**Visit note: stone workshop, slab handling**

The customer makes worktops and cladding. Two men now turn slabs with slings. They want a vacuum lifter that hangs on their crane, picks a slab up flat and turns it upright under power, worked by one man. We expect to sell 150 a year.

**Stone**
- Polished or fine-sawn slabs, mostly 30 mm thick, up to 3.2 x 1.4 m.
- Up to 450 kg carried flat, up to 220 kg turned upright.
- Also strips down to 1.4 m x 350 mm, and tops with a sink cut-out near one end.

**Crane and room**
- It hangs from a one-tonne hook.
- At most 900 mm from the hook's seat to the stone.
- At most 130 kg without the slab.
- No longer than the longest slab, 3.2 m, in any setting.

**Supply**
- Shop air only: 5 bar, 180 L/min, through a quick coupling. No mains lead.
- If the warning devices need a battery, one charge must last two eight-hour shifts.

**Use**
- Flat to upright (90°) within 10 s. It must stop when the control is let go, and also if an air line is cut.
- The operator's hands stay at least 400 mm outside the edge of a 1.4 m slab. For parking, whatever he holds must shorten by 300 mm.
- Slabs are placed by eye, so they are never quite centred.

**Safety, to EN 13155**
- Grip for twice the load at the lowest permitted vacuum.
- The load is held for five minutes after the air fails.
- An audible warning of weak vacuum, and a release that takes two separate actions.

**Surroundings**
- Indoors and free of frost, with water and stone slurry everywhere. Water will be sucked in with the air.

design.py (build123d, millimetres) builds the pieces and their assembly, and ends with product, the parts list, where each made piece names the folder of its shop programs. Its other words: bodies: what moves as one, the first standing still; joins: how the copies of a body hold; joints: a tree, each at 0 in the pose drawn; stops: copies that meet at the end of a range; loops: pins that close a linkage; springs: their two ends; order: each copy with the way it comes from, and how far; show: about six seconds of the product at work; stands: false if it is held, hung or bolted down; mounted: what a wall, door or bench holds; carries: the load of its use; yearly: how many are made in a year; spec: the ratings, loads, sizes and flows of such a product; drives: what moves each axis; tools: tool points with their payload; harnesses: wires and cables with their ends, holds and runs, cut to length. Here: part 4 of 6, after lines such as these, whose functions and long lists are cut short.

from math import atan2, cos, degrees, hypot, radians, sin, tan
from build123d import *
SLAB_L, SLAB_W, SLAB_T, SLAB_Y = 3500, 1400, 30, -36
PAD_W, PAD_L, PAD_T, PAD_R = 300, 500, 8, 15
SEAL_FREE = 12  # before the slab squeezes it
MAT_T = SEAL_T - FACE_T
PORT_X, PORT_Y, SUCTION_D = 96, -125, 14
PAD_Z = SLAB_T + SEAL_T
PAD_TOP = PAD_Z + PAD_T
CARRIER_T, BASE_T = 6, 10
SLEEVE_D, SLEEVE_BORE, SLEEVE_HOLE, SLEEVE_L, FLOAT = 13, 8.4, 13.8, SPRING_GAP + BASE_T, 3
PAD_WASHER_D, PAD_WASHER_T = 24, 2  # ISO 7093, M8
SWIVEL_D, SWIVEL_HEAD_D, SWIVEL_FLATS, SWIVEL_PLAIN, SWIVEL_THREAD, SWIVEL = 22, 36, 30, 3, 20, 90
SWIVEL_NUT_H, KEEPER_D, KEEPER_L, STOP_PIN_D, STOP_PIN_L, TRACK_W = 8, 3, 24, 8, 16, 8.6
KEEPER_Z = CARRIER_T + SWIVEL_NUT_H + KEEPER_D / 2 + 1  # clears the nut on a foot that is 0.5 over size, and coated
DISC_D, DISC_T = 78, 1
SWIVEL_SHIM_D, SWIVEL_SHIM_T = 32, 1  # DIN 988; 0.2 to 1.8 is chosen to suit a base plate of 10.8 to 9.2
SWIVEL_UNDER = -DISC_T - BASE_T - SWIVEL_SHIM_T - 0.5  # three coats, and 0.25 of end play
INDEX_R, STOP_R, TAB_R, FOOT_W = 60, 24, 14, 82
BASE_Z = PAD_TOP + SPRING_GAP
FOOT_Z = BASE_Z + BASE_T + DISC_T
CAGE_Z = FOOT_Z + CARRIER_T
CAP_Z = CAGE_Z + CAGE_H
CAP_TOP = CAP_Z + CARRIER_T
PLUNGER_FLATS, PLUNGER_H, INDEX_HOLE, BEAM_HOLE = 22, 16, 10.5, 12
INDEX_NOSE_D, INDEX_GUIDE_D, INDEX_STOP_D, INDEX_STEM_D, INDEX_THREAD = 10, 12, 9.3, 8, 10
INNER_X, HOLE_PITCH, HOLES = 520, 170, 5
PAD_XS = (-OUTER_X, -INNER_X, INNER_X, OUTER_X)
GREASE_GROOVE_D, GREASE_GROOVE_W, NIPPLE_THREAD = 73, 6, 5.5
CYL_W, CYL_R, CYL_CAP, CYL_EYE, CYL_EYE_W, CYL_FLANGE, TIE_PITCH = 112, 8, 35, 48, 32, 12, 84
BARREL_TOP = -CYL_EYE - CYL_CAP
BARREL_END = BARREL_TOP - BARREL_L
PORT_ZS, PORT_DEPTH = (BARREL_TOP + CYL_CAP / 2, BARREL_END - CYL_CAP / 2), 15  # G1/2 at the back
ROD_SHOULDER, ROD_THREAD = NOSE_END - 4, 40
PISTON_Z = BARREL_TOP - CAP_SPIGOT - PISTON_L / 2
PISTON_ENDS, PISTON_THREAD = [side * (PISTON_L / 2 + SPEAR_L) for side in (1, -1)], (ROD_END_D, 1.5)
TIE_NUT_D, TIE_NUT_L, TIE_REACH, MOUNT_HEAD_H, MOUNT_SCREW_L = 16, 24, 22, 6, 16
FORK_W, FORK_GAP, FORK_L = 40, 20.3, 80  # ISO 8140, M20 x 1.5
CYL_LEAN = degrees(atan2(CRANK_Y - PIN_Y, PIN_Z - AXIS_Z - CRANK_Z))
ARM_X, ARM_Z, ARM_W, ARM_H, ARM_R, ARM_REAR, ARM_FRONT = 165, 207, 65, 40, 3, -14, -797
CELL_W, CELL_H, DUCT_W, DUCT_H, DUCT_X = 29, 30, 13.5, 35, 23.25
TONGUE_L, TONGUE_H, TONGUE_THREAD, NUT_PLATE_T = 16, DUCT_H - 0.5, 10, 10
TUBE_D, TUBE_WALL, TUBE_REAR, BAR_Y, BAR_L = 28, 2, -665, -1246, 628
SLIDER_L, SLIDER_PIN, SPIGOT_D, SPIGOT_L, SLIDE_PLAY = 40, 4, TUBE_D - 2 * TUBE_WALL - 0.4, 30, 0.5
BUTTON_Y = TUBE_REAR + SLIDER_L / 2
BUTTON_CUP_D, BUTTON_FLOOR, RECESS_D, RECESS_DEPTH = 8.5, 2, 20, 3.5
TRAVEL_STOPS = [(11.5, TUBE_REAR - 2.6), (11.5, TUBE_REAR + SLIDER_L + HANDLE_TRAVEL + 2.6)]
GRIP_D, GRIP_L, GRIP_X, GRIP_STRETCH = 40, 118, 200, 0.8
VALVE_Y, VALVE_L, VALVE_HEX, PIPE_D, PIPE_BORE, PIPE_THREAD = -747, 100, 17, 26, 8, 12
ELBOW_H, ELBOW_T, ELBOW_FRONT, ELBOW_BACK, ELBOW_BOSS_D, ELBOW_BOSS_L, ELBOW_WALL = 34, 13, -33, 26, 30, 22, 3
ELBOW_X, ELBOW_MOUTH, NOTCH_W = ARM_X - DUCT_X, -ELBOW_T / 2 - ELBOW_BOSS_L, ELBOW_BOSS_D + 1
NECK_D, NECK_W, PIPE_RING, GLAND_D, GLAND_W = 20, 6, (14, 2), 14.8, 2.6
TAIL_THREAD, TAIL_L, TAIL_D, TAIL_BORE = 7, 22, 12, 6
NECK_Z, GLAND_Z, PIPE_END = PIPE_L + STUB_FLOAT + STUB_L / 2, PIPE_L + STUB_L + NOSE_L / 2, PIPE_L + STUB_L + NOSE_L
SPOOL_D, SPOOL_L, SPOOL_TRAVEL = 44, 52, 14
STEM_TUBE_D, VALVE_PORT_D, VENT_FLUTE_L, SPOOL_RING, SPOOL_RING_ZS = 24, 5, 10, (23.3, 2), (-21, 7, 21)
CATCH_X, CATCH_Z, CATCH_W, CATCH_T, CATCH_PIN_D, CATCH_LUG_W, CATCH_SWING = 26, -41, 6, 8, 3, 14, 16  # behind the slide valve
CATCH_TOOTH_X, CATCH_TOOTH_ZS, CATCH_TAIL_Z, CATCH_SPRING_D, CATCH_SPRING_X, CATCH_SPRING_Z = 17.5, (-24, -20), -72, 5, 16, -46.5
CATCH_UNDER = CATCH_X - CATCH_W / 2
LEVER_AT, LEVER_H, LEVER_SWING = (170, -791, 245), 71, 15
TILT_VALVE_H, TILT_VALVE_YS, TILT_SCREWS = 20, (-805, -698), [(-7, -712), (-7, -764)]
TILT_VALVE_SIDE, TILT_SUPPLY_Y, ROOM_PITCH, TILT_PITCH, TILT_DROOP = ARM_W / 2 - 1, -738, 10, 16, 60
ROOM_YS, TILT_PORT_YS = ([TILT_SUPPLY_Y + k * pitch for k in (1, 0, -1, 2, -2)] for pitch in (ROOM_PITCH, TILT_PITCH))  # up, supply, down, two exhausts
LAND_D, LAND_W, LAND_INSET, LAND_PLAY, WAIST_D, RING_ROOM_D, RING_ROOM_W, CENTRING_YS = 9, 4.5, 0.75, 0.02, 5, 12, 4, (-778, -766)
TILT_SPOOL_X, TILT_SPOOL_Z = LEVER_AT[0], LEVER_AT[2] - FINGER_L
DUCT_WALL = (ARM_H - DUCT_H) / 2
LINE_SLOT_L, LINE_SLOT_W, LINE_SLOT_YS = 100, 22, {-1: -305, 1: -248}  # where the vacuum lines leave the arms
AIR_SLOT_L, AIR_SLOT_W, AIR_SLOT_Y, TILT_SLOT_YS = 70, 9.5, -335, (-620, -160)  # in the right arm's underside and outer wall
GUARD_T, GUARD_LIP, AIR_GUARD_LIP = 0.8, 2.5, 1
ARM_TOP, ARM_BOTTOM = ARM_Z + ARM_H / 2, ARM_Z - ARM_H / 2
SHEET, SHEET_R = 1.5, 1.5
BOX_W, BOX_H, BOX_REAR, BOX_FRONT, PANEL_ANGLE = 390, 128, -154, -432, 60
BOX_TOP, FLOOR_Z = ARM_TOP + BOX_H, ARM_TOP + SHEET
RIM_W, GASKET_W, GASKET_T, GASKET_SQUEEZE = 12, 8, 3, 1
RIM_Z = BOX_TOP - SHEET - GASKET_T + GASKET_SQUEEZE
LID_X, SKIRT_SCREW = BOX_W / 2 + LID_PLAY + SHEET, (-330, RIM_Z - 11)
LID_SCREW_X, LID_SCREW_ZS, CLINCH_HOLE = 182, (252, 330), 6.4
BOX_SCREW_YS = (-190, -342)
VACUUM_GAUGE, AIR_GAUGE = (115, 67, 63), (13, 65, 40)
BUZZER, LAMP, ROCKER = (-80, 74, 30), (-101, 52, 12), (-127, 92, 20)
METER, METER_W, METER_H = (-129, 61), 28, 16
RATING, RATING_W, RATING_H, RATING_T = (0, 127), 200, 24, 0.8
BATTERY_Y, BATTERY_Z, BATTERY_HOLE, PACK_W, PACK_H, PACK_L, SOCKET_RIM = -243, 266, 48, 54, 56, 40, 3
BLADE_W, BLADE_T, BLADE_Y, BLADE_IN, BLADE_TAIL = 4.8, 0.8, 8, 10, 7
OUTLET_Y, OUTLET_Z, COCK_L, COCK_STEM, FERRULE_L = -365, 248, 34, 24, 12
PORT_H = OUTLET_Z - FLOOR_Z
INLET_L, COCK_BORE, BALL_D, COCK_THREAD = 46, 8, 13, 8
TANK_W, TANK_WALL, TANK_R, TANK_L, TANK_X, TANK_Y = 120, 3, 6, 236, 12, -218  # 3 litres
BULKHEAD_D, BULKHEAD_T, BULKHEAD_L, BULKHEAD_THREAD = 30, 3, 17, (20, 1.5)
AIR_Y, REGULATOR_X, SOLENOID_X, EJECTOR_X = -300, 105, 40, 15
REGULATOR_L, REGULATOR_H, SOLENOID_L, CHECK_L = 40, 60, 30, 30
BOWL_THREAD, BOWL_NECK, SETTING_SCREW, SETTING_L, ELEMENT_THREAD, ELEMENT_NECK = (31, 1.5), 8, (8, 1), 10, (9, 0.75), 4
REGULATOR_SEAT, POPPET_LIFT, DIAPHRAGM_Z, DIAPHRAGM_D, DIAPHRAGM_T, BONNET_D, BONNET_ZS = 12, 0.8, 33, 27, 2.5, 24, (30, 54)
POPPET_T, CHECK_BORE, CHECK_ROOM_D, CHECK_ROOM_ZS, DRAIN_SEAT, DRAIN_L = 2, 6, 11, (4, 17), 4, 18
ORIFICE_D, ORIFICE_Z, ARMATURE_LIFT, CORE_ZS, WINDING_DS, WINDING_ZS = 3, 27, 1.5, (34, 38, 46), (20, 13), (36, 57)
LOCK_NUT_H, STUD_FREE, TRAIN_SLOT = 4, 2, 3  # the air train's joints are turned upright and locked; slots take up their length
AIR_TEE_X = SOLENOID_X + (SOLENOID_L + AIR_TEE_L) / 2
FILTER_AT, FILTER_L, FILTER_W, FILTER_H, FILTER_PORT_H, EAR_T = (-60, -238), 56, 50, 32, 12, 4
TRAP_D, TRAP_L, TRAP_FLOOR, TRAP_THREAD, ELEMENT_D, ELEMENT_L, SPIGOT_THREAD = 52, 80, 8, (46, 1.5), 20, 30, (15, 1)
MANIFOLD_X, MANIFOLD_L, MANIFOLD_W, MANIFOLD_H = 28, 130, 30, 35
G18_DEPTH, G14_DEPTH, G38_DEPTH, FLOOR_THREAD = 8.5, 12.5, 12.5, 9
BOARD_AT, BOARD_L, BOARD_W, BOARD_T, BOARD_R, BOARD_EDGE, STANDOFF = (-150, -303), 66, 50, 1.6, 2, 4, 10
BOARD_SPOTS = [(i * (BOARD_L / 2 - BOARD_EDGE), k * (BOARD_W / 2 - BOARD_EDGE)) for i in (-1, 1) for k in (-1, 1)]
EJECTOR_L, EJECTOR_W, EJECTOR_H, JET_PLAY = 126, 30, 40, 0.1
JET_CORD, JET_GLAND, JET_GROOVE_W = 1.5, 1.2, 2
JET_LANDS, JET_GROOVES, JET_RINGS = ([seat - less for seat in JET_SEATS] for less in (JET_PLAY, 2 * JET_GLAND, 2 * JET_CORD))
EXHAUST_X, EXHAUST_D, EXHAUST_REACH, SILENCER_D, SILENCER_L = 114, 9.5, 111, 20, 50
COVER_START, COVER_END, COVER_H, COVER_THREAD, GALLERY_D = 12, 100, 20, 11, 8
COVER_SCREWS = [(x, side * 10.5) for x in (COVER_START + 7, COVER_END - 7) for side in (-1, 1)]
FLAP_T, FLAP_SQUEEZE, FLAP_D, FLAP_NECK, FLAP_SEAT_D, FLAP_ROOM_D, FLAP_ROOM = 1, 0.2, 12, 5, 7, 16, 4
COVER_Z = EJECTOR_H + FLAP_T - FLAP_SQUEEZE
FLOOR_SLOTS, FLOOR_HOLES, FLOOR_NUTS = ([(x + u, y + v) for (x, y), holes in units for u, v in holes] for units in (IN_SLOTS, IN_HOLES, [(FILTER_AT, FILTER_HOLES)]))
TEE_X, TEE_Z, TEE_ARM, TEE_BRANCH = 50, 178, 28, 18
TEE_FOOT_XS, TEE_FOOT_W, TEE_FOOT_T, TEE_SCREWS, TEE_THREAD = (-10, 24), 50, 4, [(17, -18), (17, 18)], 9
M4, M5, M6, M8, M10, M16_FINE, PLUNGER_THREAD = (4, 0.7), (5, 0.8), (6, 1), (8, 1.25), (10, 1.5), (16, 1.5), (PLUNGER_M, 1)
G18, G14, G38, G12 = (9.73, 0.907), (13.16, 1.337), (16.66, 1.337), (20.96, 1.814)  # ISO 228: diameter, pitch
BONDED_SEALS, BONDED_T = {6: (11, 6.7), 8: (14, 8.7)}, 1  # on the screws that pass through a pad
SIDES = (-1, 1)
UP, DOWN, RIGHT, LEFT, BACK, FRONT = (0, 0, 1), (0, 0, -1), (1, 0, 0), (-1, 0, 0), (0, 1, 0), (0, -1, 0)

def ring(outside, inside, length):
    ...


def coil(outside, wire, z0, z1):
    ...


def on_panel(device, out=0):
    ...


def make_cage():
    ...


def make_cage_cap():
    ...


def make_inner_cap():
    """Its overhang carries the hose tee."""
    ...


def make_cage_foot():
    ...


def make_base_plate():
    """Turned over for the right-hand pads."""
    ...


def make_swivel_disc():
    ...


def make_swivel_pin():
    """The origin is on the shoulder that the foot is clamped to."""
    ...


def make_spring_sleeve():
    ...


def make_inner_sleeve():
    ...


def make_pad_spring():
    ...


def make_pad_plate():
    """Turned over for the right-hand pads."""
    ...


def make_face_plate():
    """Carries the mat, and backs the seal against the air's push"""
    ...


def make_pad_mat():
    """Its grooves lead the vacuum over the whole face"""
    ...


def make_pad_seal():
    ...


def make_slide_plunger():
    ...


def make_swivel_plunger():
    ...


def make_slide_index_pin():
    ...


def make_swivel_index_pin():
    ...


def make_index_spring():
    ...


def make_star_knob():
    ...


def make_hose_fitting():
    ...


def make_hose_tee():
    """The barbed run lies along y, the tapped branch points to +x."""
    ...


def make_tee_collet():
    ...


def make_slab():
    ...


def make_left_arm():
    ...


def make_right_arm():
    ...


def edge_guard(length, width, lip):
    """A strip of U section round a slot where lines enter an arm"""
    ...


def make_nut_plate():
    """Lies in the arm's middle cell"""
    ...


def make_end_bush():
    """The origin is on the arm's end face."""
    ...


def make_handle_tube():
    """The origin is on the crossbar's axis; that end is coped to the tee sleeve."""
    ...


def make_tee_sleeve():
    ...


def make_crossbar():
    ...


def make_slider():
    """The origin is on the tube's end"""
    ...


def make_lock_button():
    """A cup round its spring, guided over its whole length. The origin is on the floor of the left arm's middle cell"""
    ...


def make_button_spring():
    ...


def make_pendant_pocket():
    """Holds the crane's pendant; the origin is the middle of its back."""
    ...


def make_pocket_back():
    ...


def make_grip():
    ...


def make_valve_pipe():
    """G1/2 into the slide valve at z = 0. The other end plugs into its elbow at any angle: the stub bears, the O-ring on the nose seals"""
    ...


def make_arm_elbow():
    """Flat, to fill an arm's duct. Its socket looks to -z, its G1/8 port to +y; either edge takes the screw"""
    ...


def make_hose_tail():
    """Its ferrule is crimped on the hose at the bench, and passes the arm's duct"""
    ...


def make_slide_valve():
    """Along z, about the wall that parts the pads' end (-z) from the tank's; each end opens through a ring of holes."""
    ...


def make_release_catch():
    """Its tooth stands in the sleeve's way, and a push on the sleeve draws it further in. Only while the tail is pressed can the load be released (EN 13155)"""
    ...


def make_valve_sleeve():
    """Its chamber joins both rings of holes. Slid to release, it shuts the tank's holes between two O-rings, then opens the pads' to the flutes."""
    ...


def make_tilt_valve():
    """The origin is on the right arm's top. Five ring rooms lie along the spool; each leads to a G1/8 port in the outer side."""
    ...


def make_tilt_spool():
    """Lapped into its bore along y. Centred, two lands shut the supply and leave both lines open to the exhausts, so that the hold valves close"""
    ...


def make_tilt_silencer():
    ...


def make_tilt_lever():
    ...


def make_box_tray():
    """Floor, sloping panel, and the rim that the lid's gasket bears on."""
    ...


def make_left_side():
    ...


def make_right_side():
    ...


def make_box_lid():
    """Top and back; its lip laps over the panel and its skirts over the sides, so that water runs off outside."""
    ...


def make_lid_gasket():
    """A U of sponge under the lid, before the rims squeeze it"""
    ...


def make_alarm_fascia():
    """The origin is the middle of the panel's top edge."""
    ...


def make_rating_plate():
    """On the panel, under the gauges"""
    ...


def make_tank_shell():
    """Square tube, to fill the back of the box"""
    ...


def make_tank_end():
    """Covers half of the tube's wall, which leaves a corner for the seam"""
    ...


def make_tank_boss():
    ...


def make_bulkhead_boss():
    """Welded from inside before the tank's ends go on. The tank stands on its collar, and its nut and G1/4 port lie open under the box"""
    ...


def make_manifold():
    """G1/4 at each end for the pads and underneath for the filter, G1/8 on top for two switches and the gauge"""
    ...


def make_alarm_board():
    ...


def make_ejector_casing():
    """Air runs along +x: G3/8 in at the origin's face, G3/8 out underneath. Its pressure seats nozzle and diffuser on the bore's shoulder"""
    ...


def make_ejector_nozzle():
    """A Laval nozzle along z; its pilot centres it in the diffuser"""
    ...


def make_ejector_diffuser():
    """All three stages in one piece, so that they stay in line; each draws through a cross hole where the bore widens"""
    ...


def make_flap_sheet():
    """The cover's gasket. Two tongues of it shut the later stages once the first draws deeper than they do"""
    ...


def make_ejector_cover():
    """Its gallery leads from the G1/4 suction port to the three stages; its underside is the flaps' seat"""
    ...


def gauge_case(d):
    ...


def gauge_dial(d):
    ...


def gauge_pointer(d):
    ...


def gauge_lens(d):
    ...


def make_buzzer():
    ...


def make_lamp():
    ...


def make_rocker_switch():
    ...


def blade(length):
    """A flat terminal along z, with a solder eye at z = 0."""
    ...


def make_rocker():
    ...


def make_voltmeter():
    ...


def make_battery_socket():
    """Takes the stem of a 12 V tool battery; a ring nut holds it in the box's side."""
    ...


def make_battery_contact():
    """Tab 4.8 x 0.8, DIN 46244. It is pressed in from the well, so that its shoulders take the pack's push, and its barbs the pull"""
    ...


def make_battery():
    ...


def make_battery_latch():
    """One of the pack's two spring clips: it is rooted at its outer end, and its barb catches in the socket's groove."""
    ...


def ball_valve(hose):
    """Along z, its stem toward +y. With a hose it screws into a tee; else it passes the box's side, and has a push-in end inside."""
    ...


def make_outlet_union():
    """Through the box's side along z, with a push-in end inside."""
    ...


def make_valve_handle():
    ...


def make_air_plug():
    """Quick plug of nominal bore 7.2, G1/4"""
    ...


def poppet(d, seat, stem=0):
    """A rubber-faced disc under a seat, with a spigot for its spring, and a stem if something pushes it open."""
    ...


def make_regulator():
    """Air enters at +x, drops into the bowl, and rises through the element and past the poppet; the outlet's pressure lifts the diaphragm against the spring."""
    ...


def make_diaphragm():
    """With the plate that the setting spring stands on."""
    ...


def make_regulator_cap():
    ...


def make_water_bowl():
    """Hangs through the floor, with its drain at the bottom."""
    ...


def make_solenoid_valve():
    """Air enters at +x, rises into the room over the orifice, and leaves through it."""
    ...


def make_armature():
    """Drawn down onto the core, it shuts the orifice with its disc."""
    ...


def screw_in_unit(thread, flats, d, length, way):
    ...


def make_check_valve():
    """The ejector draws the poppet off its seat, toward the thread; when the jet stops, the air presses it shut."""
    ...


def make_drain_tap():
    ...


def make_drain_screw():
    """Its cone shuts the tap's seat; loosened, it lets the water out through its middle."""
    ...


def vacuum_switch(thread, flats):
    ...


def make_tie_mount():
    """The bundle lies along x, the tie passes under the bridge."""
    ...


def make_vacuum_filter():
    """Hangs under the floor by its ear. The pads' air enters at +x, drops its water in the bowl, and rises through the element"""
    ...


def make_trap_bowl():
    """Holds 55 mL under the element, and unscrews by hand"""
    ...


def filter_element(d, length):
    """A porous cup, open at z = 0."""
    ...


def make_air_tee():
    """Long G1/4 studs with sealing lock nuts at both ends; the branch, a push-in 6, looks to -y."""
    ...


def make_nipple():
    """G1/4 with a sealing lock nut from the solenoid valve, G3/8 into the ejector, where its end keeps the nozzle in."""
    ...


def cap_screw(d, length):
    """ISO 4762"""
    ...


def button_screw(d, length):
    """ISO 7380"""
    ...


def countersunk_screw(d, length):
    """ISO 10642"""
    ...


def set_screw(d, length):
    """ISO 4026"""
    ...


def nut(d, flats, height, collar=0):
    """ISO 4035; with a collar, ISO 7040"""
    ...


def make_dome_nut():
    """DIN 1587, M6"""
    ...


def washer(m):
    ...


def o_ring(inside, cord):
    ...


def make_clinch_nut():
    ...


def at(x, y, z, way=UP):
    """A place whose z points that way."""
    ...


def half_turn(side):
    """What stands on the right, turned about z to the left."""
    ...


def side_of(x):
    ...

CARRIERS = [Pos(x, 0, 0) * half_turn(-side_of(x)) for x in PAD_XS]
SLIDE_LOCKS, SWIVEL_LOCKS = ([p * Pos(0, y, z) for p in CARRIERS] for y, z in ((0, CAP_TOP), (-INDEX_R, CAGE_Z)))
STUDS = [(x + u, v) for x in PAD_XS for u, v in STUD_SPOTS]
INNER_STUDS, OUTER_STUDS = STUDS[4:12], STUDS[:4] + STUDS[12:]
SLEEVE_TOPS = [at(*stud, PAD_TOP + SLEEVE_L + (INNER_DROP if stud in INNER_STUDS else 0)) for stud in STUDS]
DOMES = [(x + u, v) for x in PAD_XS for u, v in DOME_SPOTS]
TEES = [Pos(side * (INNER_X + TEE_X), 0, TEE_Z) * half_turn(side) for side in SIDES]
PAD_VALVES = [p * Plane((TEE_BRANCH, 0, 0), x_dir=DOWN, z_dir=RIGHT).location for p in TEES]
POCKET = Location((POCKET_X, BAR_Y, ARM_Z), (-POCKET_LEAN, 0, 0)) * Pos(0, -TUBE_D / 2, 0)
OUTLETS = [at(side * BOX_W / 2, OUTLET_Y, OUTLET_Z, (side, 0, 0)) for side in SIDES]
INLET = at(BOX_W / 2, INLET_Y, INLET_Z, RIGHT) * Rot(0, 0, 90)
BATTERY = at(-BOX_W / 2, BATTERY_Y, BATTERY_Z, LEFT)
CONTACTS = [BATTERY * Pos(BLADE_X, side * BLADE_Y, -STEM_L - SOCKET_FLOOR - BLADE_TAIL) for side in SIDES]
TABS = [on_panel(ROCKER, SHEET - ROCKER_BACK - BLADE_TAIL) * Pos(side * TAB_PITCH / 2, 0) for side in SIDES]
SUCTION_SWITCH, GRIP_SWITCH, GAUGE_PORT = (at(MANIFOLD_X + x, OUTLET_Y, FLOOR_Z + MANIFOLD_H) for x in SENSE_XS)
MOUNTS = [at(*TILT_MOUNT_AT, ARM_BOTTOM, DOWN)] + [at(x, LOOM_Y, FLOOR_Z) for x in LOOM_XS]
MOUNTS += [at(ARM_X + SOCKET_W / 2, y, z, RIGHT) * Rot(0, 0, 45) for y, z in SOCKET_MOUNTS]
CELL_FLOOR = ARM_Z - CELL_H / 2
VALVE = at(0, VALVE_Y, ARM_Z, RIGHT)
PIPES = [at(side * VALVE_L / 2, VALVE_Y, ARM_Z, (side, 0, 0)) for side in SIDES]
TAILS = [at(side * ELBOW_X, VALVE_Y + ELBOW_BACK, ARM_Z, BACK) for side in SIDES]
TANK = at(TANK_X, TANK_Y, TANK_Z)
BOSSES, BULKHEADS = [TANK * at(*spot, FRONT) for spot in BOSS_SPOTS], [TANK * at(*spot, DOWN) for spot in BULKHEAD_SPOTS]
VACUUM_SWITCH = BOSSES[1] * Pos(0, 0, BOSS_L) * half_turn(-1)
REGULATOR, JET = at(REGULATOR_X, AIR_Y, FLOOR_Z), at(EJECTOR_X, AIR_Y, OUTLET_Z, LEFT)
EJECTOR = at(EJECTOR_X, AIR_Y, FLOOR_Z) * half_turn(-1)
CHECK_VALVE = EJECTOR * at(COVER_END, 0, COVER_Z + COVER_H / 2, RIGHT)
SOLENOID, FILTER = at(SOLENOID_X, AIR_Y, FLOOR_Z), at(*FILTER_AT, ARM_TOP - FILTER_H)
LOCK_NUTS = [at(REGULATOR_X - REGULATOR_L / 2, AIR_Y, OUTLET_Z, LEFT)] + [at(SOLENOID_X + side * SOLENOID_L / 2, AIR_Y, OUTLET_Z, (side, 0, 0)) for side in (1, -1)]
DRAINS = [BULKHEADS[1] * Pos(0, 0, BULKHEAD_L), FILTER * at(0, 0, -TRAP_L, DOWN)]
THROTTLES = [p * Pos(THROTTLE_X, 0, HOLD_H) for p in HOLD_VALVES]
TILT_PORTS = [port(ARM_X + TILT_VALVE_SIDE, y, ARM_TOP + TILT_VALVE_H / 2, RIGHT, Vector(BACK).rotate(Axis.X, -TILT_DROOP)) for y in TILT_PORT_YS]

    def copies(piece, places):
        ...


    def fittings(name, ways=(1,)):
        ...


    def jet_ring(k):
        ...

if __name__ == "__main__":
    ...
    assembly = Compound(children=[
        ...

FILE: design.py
        *copies(nut(M4[0], 7, 2), THROTTLES),  # Throttle nut
        # carriers
        *copies(make_cage(), [p * Pos(0, 0, CAGE_Z) for p in CARRIERS]),  # Cage
        *copies(make_cage_cap(), [p * Pos(0, 0, CAP_Z) for p in CARRIERS[::3]]),  # Cage cap
        *copies(make_inner_cap(), [p * Pos(0, 0, CAP_Z) for p in CARRIERS[1:3]]),  # Inner cap
        *copies(make_cage_foot(), [p * Pos(0, 0, FOOT_Z) for p in CARRIERS]),  # Cage foot
        *copies(make_slide_plunger(), SLIDE_LOCKS),  # Slide plunger
        *copies(make_slide_index_pin(), SLIDE_LOCKS),  # Slide index pin
        *copies(make_swivel_plunger(), SWIVEL_LOCKS),  # Swivel plunger
        *copies(make_swivel_index_pin(), SWIVEL_LOCKS),  # Swivel index pin
        *copies(make_index_spring(), SLIDE_LOCKS + SWIVEL_LOCKS),  # Index spring
        *copies(make_star_knob(), [p * Pos(0, 0, PLUNGER_H) for p in SLIDE_LOCKS + SWIVEL_LOCKS]),  # Star knob
        *copies(make_swivel_disc(), [p * Pos(0, 0, FOOT_Z - DISC_T) for p in CARRIERS]),  # Swivel disc
        *copies(make_swivel_pin(), [p * Pos(0, 0, FOOT_Z) for p in CARRIERS]),  # Swivel pin
        *copies(ring(SWIVEL_SHIM_D, SWIVEL_D + 0.1, SWIVEL_SHIM_T), [p * Pos(0, 0, FOOT_Z + SWIVEL_UNDER) for p in CARRIERS]),  # Swivel shim
        *copies(nut(M16_FINE[0], 24, SWIVEL_NUT_H), [p * Pos(0, 0, CAGE_Z) for p in CARRIERS]),  # Swivel nut
        *copies(ring(KEEPER_D, 0.6 * KEEPER_D, KEEPER_L), [p * at(0, -KEEPER_L / 2, FOOT_Z + KEEPER_Z, BACK) for p in CARRIERS]),  # Keeper pin
        *copies(ring(STOP_PIN_D, 0.6 * STOP_PIN_D, STOP_PIN_L), [p * at(0, STOP_R, CAGE_Z, DOWN) for p in CARRIERS]),  # Swivel stop
        *copies(make_base_plate(), [at(x, 0, BASE_Z + BASE_T / 2, DOWN if x > 0 else UP) for x in PAD_XS]),  # Base plate
        # pads
        *copies(make_pad_plate(), [Location((x, 0, PAD_Z + PAD_T / 2), (0, 180 if x > 0 else 0, 0)) for x in PAD_XS]),  # Pad plate
        *copies(make_face_plate(), [at(x, 0, SLAB_T + MAT_T) for x in PAD_XS]),  # Face plate
        *copies(make_pad_mat(), [at(x, 0, SLAB_T) for x in PAD_XS]),  # Pad mat
        *copies(make_pad_seal(), [at(x, 0, PAD_Z - SEAL_FREE) for x in PAD_XS]),  # Pad seal
        *copies(countersunk_screw(6, 20), [at(x, y, SLAB_T + MAT_T, DOWN) for x, y in DOMES]),  # Face screw
        *copies(ring(*BONDED_SEALS[6], BONDED_T), [at(x, y, PAD_TOP) for x, y in DOMES]),  # Dome washer
        *copies(make_dome_nut(), [at(x, y, PAD_TOP + BONDED_T) for x, y in DOMES]),  # Dome nut
        *copies(ring(*BONDED_SEALS[8], BONDED_T), [at(x, y, PAD_Z, DOWN) for x, y in STUDS]),  # Sealing washer
        *copies(button_screw(8, 45), [at(x, y, PAD_Z - BONDED_T, DOWN) for x, y in OUTER_STUDS]),  # Pad screw
        *copies(button_screw(8, 50), [at(x, y, PAD_Z - BONDED_T, DOWN) for x, y in INNER_STUDS]),  # Inner pad screw
        *copies(make_spring_sleeve(), [at(x, y, PAD_TOP) for x, y in OUTER_STUDS]),  # Spring sleeve
        *copies(make_inner_sleeve(), [at(x, y, PAD_TOP) for x, y in INNER_STUDS]),  # Inner sleeve
        *copies(make_pad_spring(), [at(x, y, PAD_TOP) for x, y in STUDS]),  # Pad spring
        *copies(ring(PAD_WASHER_D, SLEEVE_BORE, PAD_WASHER_T), SLEEVE_TOPS),  # Pad washer
        *copies(nut(8, 13, 6.8, 2.4), [p * Pos(0, 0, PAD_WASHER_T) for p in SLEEVE_TOPS]),  # Pad nut
        *copies(make_hose_fitting(), [at(x + side_of(x) * PORT_X, PORT_Y, PAD_TOP) for x in PAD_XS]),  # Hose fitting
        *copies(make_hose_tee(), TEES),  # Hose tee
        *copies(make_tee_collet(), [p * at(0, 0, 0, way) for p in TEES for way in (BACK, FRONT)]),  # Tee collet
        *copies(button_screw(5, 10), [p * Pos(x, y, CAP_TOP + TEE_FOOT_T - TEE_Z) for p in TEES for x, y in TEE_SCREWS]),  # Tee screw
        *copies(ball_valve(hose=True), PAD_VALVES),  # Pad valve
        *copies(make_valve_handle(), PAD_VALVES),  # Pad valve handle
        at(0, SLAB_Y, 0) * make_slab(),  # Slab-1
        # handle
        at(-ARM_X, 0, ARM_Z) * make_left_arm(),  # Left arm-1
        at(ARM_X, 0, ARM_Z) * make_right_arm(),  # Right arm-1
        *copies(edge_guard(LINE_SLOT_L, LINE_SLOT_W, GUARD_LIP), [at(s * (ARM_X - (ARM_W - DUCT_WALL) / 2), LINE_SLOT_YS[s], ARM_Z) for s in SIDES]),  # Edge guard
        *copies(edge_guard(LINE_SLOT_L, LINE_SLOT_W, GUARD_LIP), [at(ARM_X + (ARM_W - DUCT_WALL) / 2, y, ARM_Z) for y in TILT_SLOT_YS]),  # Edge guard
        Location((ARM_X + DUCT_X, AIR_SLOT_Y, ARM_BOTTOM + DUCT_WALL / 2), (0, 90, 0)) * edge_guard(AIR_SLOT_L, AIR_SLOT_W, AIR_GUARD_LIP),  # Air slot guard-1
        *copies(make_nut_plate(), [at(s * ARM_X, 0, CELL_FLOOR) for s in SIDES]),  # Nut plate
        *copies(make_end_bush(), [at(s * ARM_X, ARM_FRONT, ARM_Z) for s in SIDES]),  # End bush
        *copies(button_screw(5, 10), [at(s * ARM_X + k * DUCT_X, ARM_FRONT + TONGUE_L / 2, ARM_BOTTOM, DOWN) for s in SIDES for k in SIDES]),  # End bush screw
        *copies(cap_screw(5, 8), [at(s * ARM_X + x, y, ARM_BOTTOM, DOWN) for s in SIDES for x, y in TRAVEL_STOPS]),  # Travel stop
        *copies(make_handle_tube(), [at(s * ARM_X, BAR_Y, ARM_Z) for s in SIDES]),  # Handle tube
        *copies(make_tee_sleeve(), [at(s * ARM_X, BAR_Y, ARM_Z) for s in SIDES]),  # Tee sleeve
        *copies(set_screw(6, 5), [at(s * ARM_X, BAR_Y - TUBE_D / 2 - 5, ARM_Z, FRONT) for s in SIDES]),  # Set screw
        at(-BAR_L / 2, BAR_Y, ARM_Z, RIGHT) * make_crossbar(),  # Crossbar-1
        *copies(make_grip(), [at(s * GRIP_X, BAR_Y, ARM_Z, (s, 0, 0)) for s in SIDES]),  # Grip
        POCKET * make_pendant_pocket(),  # Pendant pocket-1
        POCKET * make_pocket_back(),  # Pocket back-1
        *copies(make_slider(), [at(s * ARM_X, TUBE_REAR, ARM_Z) for s in SIDES]),  # Slider
        *copies(ring(SLIDER_PIN, 2.4, TUBE_D), [at(s * ARM_X - TUBE_D / 2, TUBE_REAR - SPIGOT_L / 2, ARM_Z, RIGHT) for s in SIDES]),  # Slider pin
        at(-ARM_X, BUTTON_Y, CELL_FLOOR) * make_lock_button(),  # Lock button-1
        at(-ARM_X, BUTTON_Y, CELL_FLOOR + BUTTON_FLOOR) * make_button_spring(),  # Button spring-1
        *copies(make_valve_pipe(), PIPES),  # Valve pipe
        *copies(o_ring(*PIPE_RING), [p * Pos(0, 0, GLAND_Z) for p in PIPES]),  # Pipe O-ring
        *copies(set_screw(5, 5), [at(s * (VALVE_L / 2 + NECK_Z), VALVE_Y + NECK_D / 2 + 5, ARM_Z, BACK) for s in SIDES]),  # Pipe screw
        *copies(make_arm_elbow(), [Location((s * ELBOW_X, VALVE_Y, ARM_Z), (0, s * 90, 0)) for s in SIDES]),  # Arm elbow
        *copies(button_screw(5, 10), [at(s * ELBOW_X, VALVE_Y + ELBOW_FRONT / 2, ARM_BOTTOM, DOWN) for s in SIDES]),  # Elbow screw
        *copies(make_hose_tail(), TAILS),  # Hose tail
        VALVE * make_slide_valve(),  # Slide valve-1
        VALVE * make_release_catch(),  # Release catch-1
        VALVE * at(CATCH_X, -CATCH_LUG_W / 2, CATCH_Z, BACK) * ring(CATCH_PIN_D, 0.6 * CATCH_PIN_D, CATCH_LUG_W),  # Catch pin-1
        VALVE * at(0, 0, CATCH_SPRING_Z, RIGHT) * coil(CATCH_SPRING_D, 0.7, CATCH_SPRING_X, CATCH_UNDER),  # Catch spring-1
        at(SPOOL_TRAVEL / 2, VALVE_Y, ARM_Z, RIGHT) * make_valve_sleeve(),  # Valve sleeve-1
        *copies(o_ring(*SPOOL_RING), [at(SPOOL_TRAVEL / 2 + z, VALVE_Y, ARM_Z, RIGHT) for z in SPOOL_RING_ZS]),  # Sleeve O-ring
        at(ARM_X, 0, ARM_TOP) * make_tilt_valve(),  # Tilt valve-1
        at(*LEVER_AT) * make_tilt_lever(),  # Tilt lever-1
        at(TILT_SPOOL_X, 0, TILT_SPOOL_Z) * make_tilt_spool(),  # Tilt spool-1
        at(TILT_SPOOL_X, 0, TILT_SPOOL_Z, BACK) * coil(LAND_D + 1, 1, *CENTRING_YS),  # Centring spring-1
        *copies(make_tilt_silencer(), TILT_PORTS[3:]),  # Tilt silencer
        *copies(button_screw(5, 25), [at(ARM_X + x, y, ARM_TOP + TILT_VALVE_H) for x, y in TILT_SCREWS]),  # Tilt valve screw
        # control box
        make_box_tray(),  # Box tray-1
        make_left_side(),  # Left side-1
        make_right_side(),  # Right side-1
        make_box_lid(),  # Box lid-1
        at(0, 0, RIM_Z - GASKET_SQUEEZE) * make_lid_gasket(),  # Lid gasket-1
        *copies(make_clinch_nut(), [at(s * LID_SCREW_X, BOX_REAR - 2 * SHEET, z, FRONT) for s in SIDES for z in LID_SCREW_ZS]),  # Clinch nut
        *copies(make_clinch_nut(), [at(x, y, FLOOR_Z) for x, y in FLOOR_NUTS]),  # Clinch nut
        *copies(make_clinch_nut(), [at(s * (BOX_W / 2 - SHEET), *SKIRT_SCREW, (-s, 0, 0)) for s in SIDES]),  # Clinch nut
        *copies(button_screw(5, 8), [at(s * LID_SCREW_X, BOX_REAR, z, BACK) for s in SIDES for z in LID_SCREW_ZS]),  # Lid screw
        *copies(button_screw(5, 8), [at(s * LID_X, *SKIRT_SCREW, (s, 0, 0)) for s in SIDES]),  # Lid screw
        *copies(button_screw(5, 6), [at(s * ARM_X, y, FLOOR_Z) for s in SIDES for y in BOX_SCREW_YS]),  # Box screw
        on_panel((0, 0)) * make_alarm_fascia(),  # Alarm fascia-1
        on_panel(RATING) * make_rating_plate(),  # Rating plate-1
        on_panel(VACUUM_GAUGE) * gauge_case(VACUUM_GAUGE[2]),  # Vacuum gauge-1
        on_panel(VACUUM_GAUGE) * gauge_dial(VACUUM_GAUGE[2]),  # Vacuum dial-1
        on_panel(VACUUM_GAUGE) * gauge_pointer(VACUUM_GAUGE[2]),  # Vacuum pointer-1
        on_panel(VACUUM_GAUGE) * gauge_lens(VACUUM_GAUGE[2]),  # Vacuum lens-1
        on_panel(VACUUM_GAUGE, -SHEET - 6) * ring(VACUUM_GAUGE[2] + 8, VACUUM_GAUGE[2], 6),  # Vacuum gauge nut-1
        on_panel(AIR_GAUGE) * gauge_case(AIR_GAUGE[2]),  # Air gauge-1
        on_panel(AIR_GAUGE) * gauge_dial(AIR_GAUGE[2]),  # Air dial-1
        on_panel(AIR_GAUGE) * Rot(0, 0, -70) * gauge_pointer(AIR_GAUGE[2]),  # Air pointer-1
        on_panel(AIR_GAUGE) * gauge_lens(AIR_GAUGE[2]),  # Air lens-1
        on_panel(AIR_GAUGE, -SHEET - 6) * ring(AIR_GAUGE[2] + 8, AIR_GAUGE[2], 6),  # Air gauge nut-1
        on_panel(BUZZER, SHEET) * make_buzzer(),  # Buzzer-1
        on_panel(BUZZER, -SHEET - 5) * ring(BUZZER[2] + 6, BUZZER[2], 5),  # Buzzer nut-1
        on_panel(LAMP, SHEET) * make_lamp(),  # Lamp-1
        on_panel(LAMP, -SHEET - 5) * ring(LAMP[2] + 5, LAMP[2], 5),  # Lamp nut-1
        on_panel(ROCKER, SHEET) * make_rocker_switch(),  # Rocker switch-1
        on_panel(ROCKER, SHEET) * make_rocker(),  # Rocker-1
        *copies(blade(BLADE_TAIL), TABS),  # Rocker tab
        on_panel(METER, SHEET) * make_voltmeter(),  # Voltmeter-1
        BATTERY * make_battery_socket(),  # Battery socket-1
        *copies(make_battery_contact(), CONTACTS),  # Battery contact
        BATTERY * Pos(0, 0, -SHEET - 6) * ring(BATTERY_HOLE + 8, BATTERY_HOLE, 6),  # Battery socket nut-1
        BATTERY * make_battery(),  # Battery-1
        *copies(make_battery_latch(), [BATTERY * half_turn(s) for s in SIDES]),  # Battery latch
        *copies(make_outlet_union(), OUTLETS),  # Outlet union
        INLET * ball_valve(hose=False),  # Inlet valve-1
        INLET * make_valve_handle(),  # Inlet valve handle-1
        INLET * Pos(0, 0, INLET_L) * make_air_plug(),  # Air plug-1
        *copies(nut(G38[0], 22, 5), [p * Pos(0, 0, -SHEET - 5) for p in OUTLETS + [INLET]]),  # Bulkhead nut
        # inside and under the box
        TANK * make_tank_shell(),  # Tank shell-1
        *copies(make_tank_end(), [TANK * at(s * TANK_L / 2, 0, 0, (s, 0, 0)) for s in SIDES]),  # Tank end
        *copies(make_tank_boss(), BOSSES),  # Tank boss
        *copies(make_bulkhead_boss(), BULKHEADS),  # Bulkhead boss
        *copies(nut(BULKHEAD_THREAD[0], 30, 10), [p * Pos(0, 0, BULKHEAD_T + SHEET) for p in BULKHEADS]),  # Tank nut
        VACUUM_SWITCH * vacuum_switch(G14, 17),  # Vacuum switch-1
        *copies(make_drain_tap(), DRAINS),  # Drain tap
        *copies(make_drain_screw(), DRAINS),  # Drain screw
        REGULATOR * make_regulator(),  # Regulator-1
        REGULATOR * Pos(0, 0, REGULATOR_H) * make_regulator_cap(),  # Regulator cap-1
        REGULATOR * make_water_bowl(),  # Water bowl-1
        REGULATOR * at(0, 0, -BOWL_NECK, DOWN) * filter_element(14, 28),  # Air element-1
        REGULATOR * poppet(8, REGULATOR_SEAT - POPPET_LIFT, DIAPHRAGM_Z),  # Regulator poppet-1
        REGULATOR * coil(7.5, 0.6, 0, REGULATOR_SEAT - POPPET_LIFT - POPPET_T),  # Poppet spring-1
        REGULATOR * Pos(0, 0, DIAPHRAGM_Z) * make_diaphragm(),  # Diaphragm-1
        REGULATOR * coil(BONNET_D - 7, 2, DIAPHRAGM_Z + DIAPHRAGM_T, REGULATOR_H - SETTING_L),  # Setting spring-1
        SOLENOID * make_solenoid_valve(),  # Solenoid valve-1
        SOLENOID * Pos(0, 0, WINDING_ZS[0]) * ring(*WINDING_DS, WINDING_ZS[1] - WINDING_ZS[0]),  # Winding-1
        SOLENOID * make_armature(),  # Armature-1
        SOLENOID * coil(5.5, 0.5, CORE_ZS[1], CORE_ZS[2] + ARMATURE_LIFT),  # Armature spring-1
        EJECTOR * make_ejector_casing(),  # Ejector casing-1
        JET * make_ejector_nozzle(),  # Ejector nozzle-1
        JET * make_ejector_diffuser(),  # Ejector diffuser-1
        jet_ring(0),  # O-ring 11-1
        jet_ring(1),  # O-ring 10-1
        jet_ring(2),  # O-ring 9-1
        jet_ring(3),  # O-ring 8-1
        EJECTOR * Pos(0, 0, COVER_Z - FLAP_T) * make_flap_sheet(),  # Flap sheet-1
        *copies(washer(4), [EJECTOR * Pos(x, y, EJECTOR_H) for x, y in COVER_SCREWS]),  # Cover washer
        EJECTOR * Pos(0, 0, COVER_Z) * make_ejector_cover(),  # Ejector cover-1
        *copies(cap_screw(4, 30), [EJECTOR * Pos(x, y, COVER_Z + COVER_H) for x, y in COVER_SCREWS]),  # Cover screw
        EJECTOR * at(EXHAUST_X, 0, 0, DOWN) * screw_in_unit(G38, 22, SILENCER_D, SILENCER_L, SILENCER_L - 5),  # Silencer-1
        CHECK_VALVE * make_check_valve(),  # Check valve-1
        CHECK_VALVE * poppet(CHECK_ROOM_D - 2, CHECK_ROOM_ZS[1]),  # Check poppet-1
        CHECK_VALVE * coil(CHECK_ROOM_D - 3, 0.3, CHECK_ROOM_ZS[0], CHECK_ROOM_ZS[1] - POPPET_T),  # Check spring-1
        at(AIR_TEE_X, AIR_Y, OUTLET_Z, RIGHT) * make_air_tee(),  # Air tee-1
        JET * make_nipple(),  # Nipple-1

        *copies(nut(G14[0], 17, LOCK_NUT_H), LOCK_NUTS),  # Sealing nut
        *fittings("Elbow 12"),  # Elbow 12
        *fittings("Elbow 10"),  # Elbow 10
        *fittings("Elbow 8"),  # Elbow 8
        *fittings("Elbow 6"),  # Elbow 6
        *fittings("Elbow 4"),  # Elbow 4
        *fittings("Tee 6", SIDES),  # Tee 6
        *fittings("Straight 12"),  # Straight 12
        *fittings("Straight 4"),  # Straight 4
        *fittings("Gauge elbow"),  # Gauge elbow
        at(MANIFOLD_X, OUTLET_Y, FLOOR_Z) * make_manifold(),  # Manifold-1
        GRIP_SWITCH * vacuum_switch(G18, 14),  # Grip switch-1
        SUCTION_SWITCH * vacuum_switch(G18, 14),  # Suction switch-1
        FILTER * make_vacuum_filter(),  # Vacuum filter-1
        FILTER * make_trap_bowl(),  # Trap bowl-1
        FILTER * at(0, 0, -BOWL_NECK, DOWN) * filter_element(ELEMENT_D, ELEMENT_L),  # Filter element-1
        *copies(button_screw(5, 8), [at(x, y, ARM_TOP, DOWN) for x, y in FLOOR_SLOTS + FLOOR_HOLES]
                + [at(x, y, ARM_TOP - EAR_T, DOWN) for x, y in FLOOR_NUTS]),  # Unit screw
        at(*BOARD_AT, ARM_TOP + STANDOFF) * make_alarm_board(),  # Alarm board-1
        *copies(ring(4.2, 3, STANDOFF), [at(*BOARD_AT, ARM_TOP) * Pos(x, y) for x, y in BOARD_SPOTS]),  # Standoff
        *copies(cap_screw(3, 6), [at(*BOARD_AT, ARM_TOP + STANDOFF + BOARD_T) * Pos(x, y) for x, y in BOARD_SPOTS]),  # Board screw
        *copies(make_tie_mount(), MOUNTS),  # Tie mount
    ])


# ================================================================ product
YELLOW, GREY, STAINLESS, ALUMINIUM, BLACK = "#e3a81c paint", "#c9cacf paint", "stainless steel", "aluminium", "black plastic"
S355, S235, A304, A301, NBR = "structural steel S355", "mild steel S235", "stainless steel 304", "stainless spring steel 301", "rubber NBR"
CYLINDER = "air cylinder, double-acting, bore 100, stroke 200, cushioned, with rear eye"
FILTER_REGULATOR, VACUUM_FILTER = "filter regulator G1/4, 0.5 to 8 bar, with water trap and bracket", "vacuum filter G1/4 with water trap, bowl tapped G1/4"
SLIDE_VALVE = "hand slide valve 3/2 G1/2 for vacuum, with safety catch"
AIR_SAVER = "solenoid valve 2/2 normally open G1/4, 12 V 3 W, with power-saving circuit: a third of that once it has pulled in"
PILOT_CHECK = "screw-in pilot check valve G1/2 with throttle and swivelling body, twin push-in 6, pilot G1/8"
VACUUM_CHECK, DRAIN_TAP = "vacuum check valve G1/4, push-in 8", "drain tap G1/4"
TILT_VALVE = "hand lever valve 5/3 G1/8, exhaust centre, spring return"
PAD_VALVE, INLET_VALVE = "mini ball valve G3/8 male to hose 18 x 12", "mini bulkhead ball valve G1/4 to push-in 8, vented"
HOSE_TEE, ROCKER_SWITCH = "barbed tee with collets and foot, for hose 18 x 12, branch G3/8", "round rocker switch 20 mm, 12 V 6 A"
PACK = "clip-in lithium-ion battery 12 V 2.0 Ah with protection and thermistor"
GAUGES = {"Vacuum": ("panel vacuum gauge 63, 0 to -100 kPa, G1/8", VACUUM_GAUGE[2]), "Air": ("panel pressure gauge 40, 0 to 10 bar, G1/8", AIR_GAUGE[2])}
ROD_OUT = (0, sin(radians(CYL_LEAN)), -cos(radians(CYL_LEAN)))
PIPE_NAMES = {G18: "G1/8", G14: "G1/4"}
PADS = (1, 2, 3, 4)
INNER_PIECES = {"Cage cap": ("Inner cap", 1), "Spring sleeve": ("Inner sleeve", 4), "Pad screw": ("Inner pad screw", 4)}
PILOT_FITTINGS = ("Tee 6-1", "Tee 6-2", "Elbow 6-4", "Elbow 6-5")
HANDS = ((1, -1, "left"), (2, 1, "right"))
CYLINDER_CASE = {"Cylinder head": 1, "Cylinder barrel": 1, "Cylinder nose": 1, "Tie rod": 4, "Eye bush": 1, "Rod bush": 1, "Rod seal": 1,
                 "Rod wiper": 1, "Cap O-ring": 2, "Cushion seal": 2, "Cushion needle": 2, "Tie nut": 8, "Eye mount": 1, "Mount screw": 4}
CYLINDER_ROD = {"Piston rod": 1, "Piston": 1, "Piston seal": 2, "Wear band": 1}
HOLD_UNIT = dict.fromkeys(("Hold valve", "Pilot piston", "Hold poppet", "Hold spring", "Throttle screw", "Throttle nut"), 1)


def names(piece, first, last=None):
    """Copies 1 to first, or first to last."""
    return [f"{piece}-{n}" for n in (range(first, last + 1) if last else range(1, first + 1))]


def share(piece, each, n):
    """The copies that belong to the n-th of several like modules."""
    return names(piece, each * (n - 1) + 1, each * n)


def module(counts, n):
    return [copy for piece, each in counts.items() for copy in share(piece, each, n)]


def own(piece, n):
    """The n-th pad's copies of a piece that the inner pads have in a longer form."""
    inner, each = INNER_PIECES[piece]
    return share(inner if abs(PAD_XS[n - 1]) == INNER_X else piece, each, (n + 1) // 2)


def unit(name):
    """The first copy of each part of a bought unit."""
    return [f"{piece}-1" for piece, words in pieces.items() if words.get("bought") == name]


def plunger(kind, n):
    """Body, pin, spring and knob of the n-th carrier's "Slide" or "Swivel" lock."""
    k = n if kind == "Slide" else n + len(PADS)
    return f"{kind} plunger-{n}", f"{kind} index pin-{n}", f"Index spring-{k}", f"Star knob-{k}"


def thread(male, size, start, end):
    return {"male": male, "d": size[0], "pitch": size[1], "from": start, "to": end}


def male(size, z0, z1):
    return thread(True, size, (0, 0, z0), (0, 0, z1))


def female(size, z0, z1, x=0, y=0):
    return thread(False, size, (x, y, z0), (x, y, z1))


def tapped(spots, depth):
    return [female(M5, 0, depth, x, y) for x, y in spots]


def inline(length, *sides, depth=11, height=PORT_H):
    return [thread(False, G14, (side * length / 2, 0, height), (side * (length / 2 - depth), 0, height)) for side in sides]


def cylinder_port(z):
    return thread(False, G12, (0, CYL_W / 2, z), (0, CYL_W / 2 - PORT_DEPTH, z))


def made(material, finish, *pieces):
    return {piece: {"folder": piece.lower().replace(" ", "_"), "material": material, "finish": finish} for piece in pieces}


def standard(finish, sizes):
    return {piece: {"bought": size, "finish": finish} for piece, size in sizes.items()}


def bought(name, finish, material, grams, *threads):
    return {"bought": name, "finish": finish, "material": material, "grams": grams, **({"threads": threads} if threads else {})}


def put(what, way=None, travel=None):
    return {"put": [what] if isinstance(what, str) else what, **({"from": way, "travel": travel} if way else {})}


def group(name, *steps):
    return {"group": name, "steps": steps}


def joint(name, kind, on, moves, place, axis, span, **more):
    return {"name": name, "type": kind, "on": on, "moves": moves, "at": place, "axis": axis, "range": sorted(span), **more}


def stop(name, value, *between):
    return {"joint": name, "at": value, "between": between}


pieces = {
    **made(S355, YELLOW, "Head plate", "Leg", "Head rib", "Lug", "Cross tube", "Arm socket", "Socket doubler", "Collar", "Crank", "Crank cheek"),
    **made(S355, GREY, "Beam", "Cage", "Cage cap", "Inner cap", "Cage foot", "Base plate"),
    **made(S235, "zinc steel", "Nut plate"),
    **made("steel C45", "zinc steel", "Head pin", "Fork pin", "Swivel pin"),
    **made("free-cutting steel 11SMnPb30", "zinc steel", "Slide plunger", "Swivel plunger"),
    **made("stainless steel 303", STAINLESS, "Slide index pin", "Swivel index pin"),
    **made("acetal (POM)", "#ece6cf plastic", "Pivot bush", "Swivel disc", "Slider"),
    **made("acetal (POM)", BLACK, "Battery socket"),
    **made("phosphor bronze", "bronze", "Battery contact"),
    **made("aluminium 6061-T6", ALUMINIUM, "Pad plate", "Face plate", "Valve pipe", "Arm elbow", "Manifold", "Ejector casing", "Ejector cover"),
    **made("aluminium 6063-T6", ALUMINIUM, "Left arm", "Right arm"),
    **made("rubber NR", "black rubber", "Pad mat"),
    **made(NBR, "black rubber", "Flap sheet"),
    **made("foam", "black rubber", "Pad seal", "Lid gasket"),  # closed-cell EPDM sponge
    **made("brass C360", "brass", "End bush", "Ejector nozzle", "Ejector diffuser"),
    **made(A301, STAINLESS, "Pad spring", "Index spring", "Button spring"),
    **made(A304, STAINLESS, "Spring sleeve", "Inner sleeve", "Lock button", "Handle tube", "Tee sleeve", "Crossbar",
           "Pendant pocket", "Pocket back", "Box tray", "Left side", "Right side", "Box lid", "Alarm fascia", "Tank shell", "Tank end", "Tank boss", "Bulkhead boss"),
    **made("FR4", "green plastic", "Alarm board"),
    **standard("zinc steel", {
        "Stop screw": "ISO4762 M8x10", "Bush screw": "ISO4762 M6x10", "Bolt": "ISO4017 M8x25", "Bolt washer": "ISO7089 M8", "Rod nut": "ISO4035 M20x1.5",
        "Pin washer": "ISO7089 M20", "Swivel nut": "ISO4035 M16x1.5", "Tank nut": "ISO4035 M20x1.5", "Clinch nut": "CLINCH M5", "Standoff": "STANDOFF M3x10",
        "Board screw": "ISO4762 M3x6", "Arm bolt": "ISO4017 M8x30"}),
    **standard(STAINLESS, {
        "Face screw": "ISO10642 M6x20", "Dome nut": "DIN1587 M6", "Pad screw": "ISO7380 M8x45", "Pad nut": "ISO7040 M8", "Cover washer": "ISO7089 M4",
        "End bush screw": "ISO7380 M5x10", "Travel stop": "ISO4762 M5x8", "Set screw": "ISO4026 M6x5", "Tilt valve screw": "ISO7380 M5x25",
        "Lid screw": "ISO7380 M5x8", "Box screw": "ISO7380 M5x6", "Unit screw": "ISO7380 M5x8", "Cover screw": "ISO4762 M4x30",
        "Pipe screw": "ISO4026 M5x5", "Elbow screw": "ISO7380 M5x10", "Inner pad screw": "ISO7380 M8x50", "Tee screw": "ISO7380 M5x10"}),
    **standard("black rubber", {"Pipe O-ring": "ORING {}x{}".format(*PIPE_RING), **{f"O-ring {d:g}": f"ORING {d:g}x{JET_CORD}" for d in JET_RINGS}}),
    **{piece: bought(f"bonded seal M{m}, stainless with NBR lip", STAINLESS, A304, 0.5) for piece, m in (("Dome washer", 6), ("Sealing washer", 8))},
    "Keeper pin": bought(f"slotted pin ISO 8752 {KEEPER_D} x {KEEPER_L}", STAINLESS, A301, 1),
    "Swivel stop": bought(f"slotted pin ISO 8752 {STOP_PIN_D} x {STOP_PIN_L}", STAINLESS, A301, 4),
    "Slab": {"bought": "granite slab 3500 x 1400 x 30", "finish": "#7f9c9a paint", "material": "granite", "prop": True},
    "Pad washer": bought("large washer ISO 7093 M8", STAINLESS, A304, 6),
    "Beam plug": bought("tube plug 50 x 50", "light grey plastic", "LDPE", 10),
    "Grease nipple": bought("grease nipple DIN 71412 A M6", "zinc steel", "free-cutting steel 11SMnPb30", 3, male(M6, 0, -NIPPLE_THREAD)),
    "Crank bush": bought("sintered bronze bush 20 x 26 x 20", "bronze", "sintered bronze", 30),
    "Cylinder head": bought(CYLINDER, "black paint", "aluminium A380", 800, cylinder_port(PORT_ZS[0])),
    "Cylinder barrel": bought(CYLINDER, ALUMINIUM, "aluminium 6063-T6", 750),
    "Cylinder nose": bought(CYLINDER, "black paint", "aluminium A380", 850, cylinder_port(PORT_ZS[1])),
    "Eye mount": bought(CYLINDER, "black paint", "aluminium A380", 560),
    "Mount screw": bought(CYLINDER, "blackened steel", "bolt steel 23MnB4", 16, male(M10, 0, -MOUNT_SCREW_L)),
    "Tie rod": bought(CYLINDER, "zinc steel", "steel C45", 180, male(M10, BARREL_TOP, BARREL_TOP + TIE_REACH), male(M10, BARREL_END, BARREL_END - TIE_REACH)),
    "Tie nut": bought(CYLINDER, "zinc steel", "steel C45", 23, female(M10, 0, TIE_NUT_L)),
    "Piston rod": bought(CYLINDER, "chrome", "steel C45", 1200, male((20, 1.5), ROD_SHOULDER, ROD_SHOULDER - ROD_THREAD),
                         male(PISTON_THREAD, *[PISTON_Z + end for end in PISTON_ENDS])),
    "Piston": bought(CYLINDER, ALUMINIUM, "aluminium 6061-T6", 600, female(PISTON_THREAD, *PISTON_ENDS)),
    "Wear band": bought(CYLINDER, "white plastic", "acetal (POM)", 7),
    "Cushion needle": bought(CYLINDER, "brass", "brass C360", 9),
    **{piece: bought(CYLINDER, "bronze", "sintered bronze", 20) for piece in ("Eye bush", "Rod bush")},
    **{piece: bought(CYLINDER, "black rubber", NBR, grams)
       for piece, grams in {"Piston seal": 8, "Cushion seal": 3, "Rod seal": 2, "Rod wiper": 2, "Cap O-ring": 1}.items()},
    "Rod fork": bought("rod clevis ISO 8140 M20x1.5", "zinc steel", "steel C45", 600, female((20, 1.5), FORK_L, FORK_W)),
    "Pin shim": bought("shim ring DIN 988 20 x 28", "zinc steel", "mild steel S235", 3.5),
    "Swivel shim": bought("shim ring DIN 988 22 x 32", STAINLESS, A304, 3.3),
    "Circlip": {**bought("circlip DIN 471 20 x 1.2", "blackened steel", "spring steel", 2), "flexible": True},
    "Star knob": bought("star knob 40 with brass bush M6", BLACK, "PA6-GF30", 22, female(M6, 0, INDEX_THREAD + 2)),
    "Hose fitting": bought("hose barb G3/8 with union nut, for hose 18 x 12", "brass", "brass CW617N", 70, male(G38, 0, -7)),
    "Hose tee": bought(HOSE_TEE, "white plastic", "PBT-GF30", 35, thread(False, G38, (TEE_BRANCH, 0, 0), (TEE_BRANCH - TEE_THREAD, 0, 0))),
    "Tee collet": bought(HOSE_TEE, BLACK, "acetal (POM)", 2),
    "Grip": bought("rubber grip 28 x 118", "black rubber", "rubber", 100),
    "Slider pin": bought("slotted pin ISO 8752 4 x 28", STAINLESS, A301, 2),
    "Slide valve": bought(SLIDE_VALVE, "chrome", "brass CW617N", 220, *[female(G12, s * VALVE_L / 2, s * (VALVE_L / 2 - 14.5)) for s in SIDES]),
    "Valve sleeve": bought(SLIDE_VALVE, "#2f5a78 paint", "aluminium 6061-T6", 130),
    "Sleeve O-ring": bought(SLIDE_VALVE, "black rubber", NBR, 0.3),
    "Release catch": bought(SLIDE_VALVE, STAINLESS, A304, 20),
    "Catch pin": bought(SLIDE_VALVE, STAINLESS, A301, 0.5),
    "Hose tail": bought("hose tail G1/8 with crimp ferrule, for hose 10 x 7", "brass", "brass CW617N", 14, male(G18, 0, -TAIL_THREAD)),
    "Edge guard": {**bought("grommet strip for sheet 2.5, 225 long", "white plastic", "PA6", 2), "flexible": True},
    "Air slot guard": {**bought("narrow grommet strip for sheet 2.5, 150 long", "white plastic", "PA6", 1), "flexible": True},
    "Tilt valve": bought(TILT_VALVE, ALUMINIUM, "aluminium A380", 240,
                         *[thread(False, G18, *[(x, y, TILT_VALVE_H / 2) for x in (TILT_VALVE_SIDE, TILT_VALVE_SIDE - G18_DEPTH)]) for y in TILT_PORT_YS]),
    "Tilt silencer": bought("sintered silencer G1/8", "brass", "sintered bronze", 8, male(G18, 0, -6)),
    "Tilt lever": bought(TILT_VALVE, BLACK, "PA6-GF30", 30),
    "Tilt spool": bought(TILT_VALVE, STAINLESS, "stainless steel 420", 20),
    "Centring spring": bought(TILT_VALVE, STAINLESS, A301, 1),
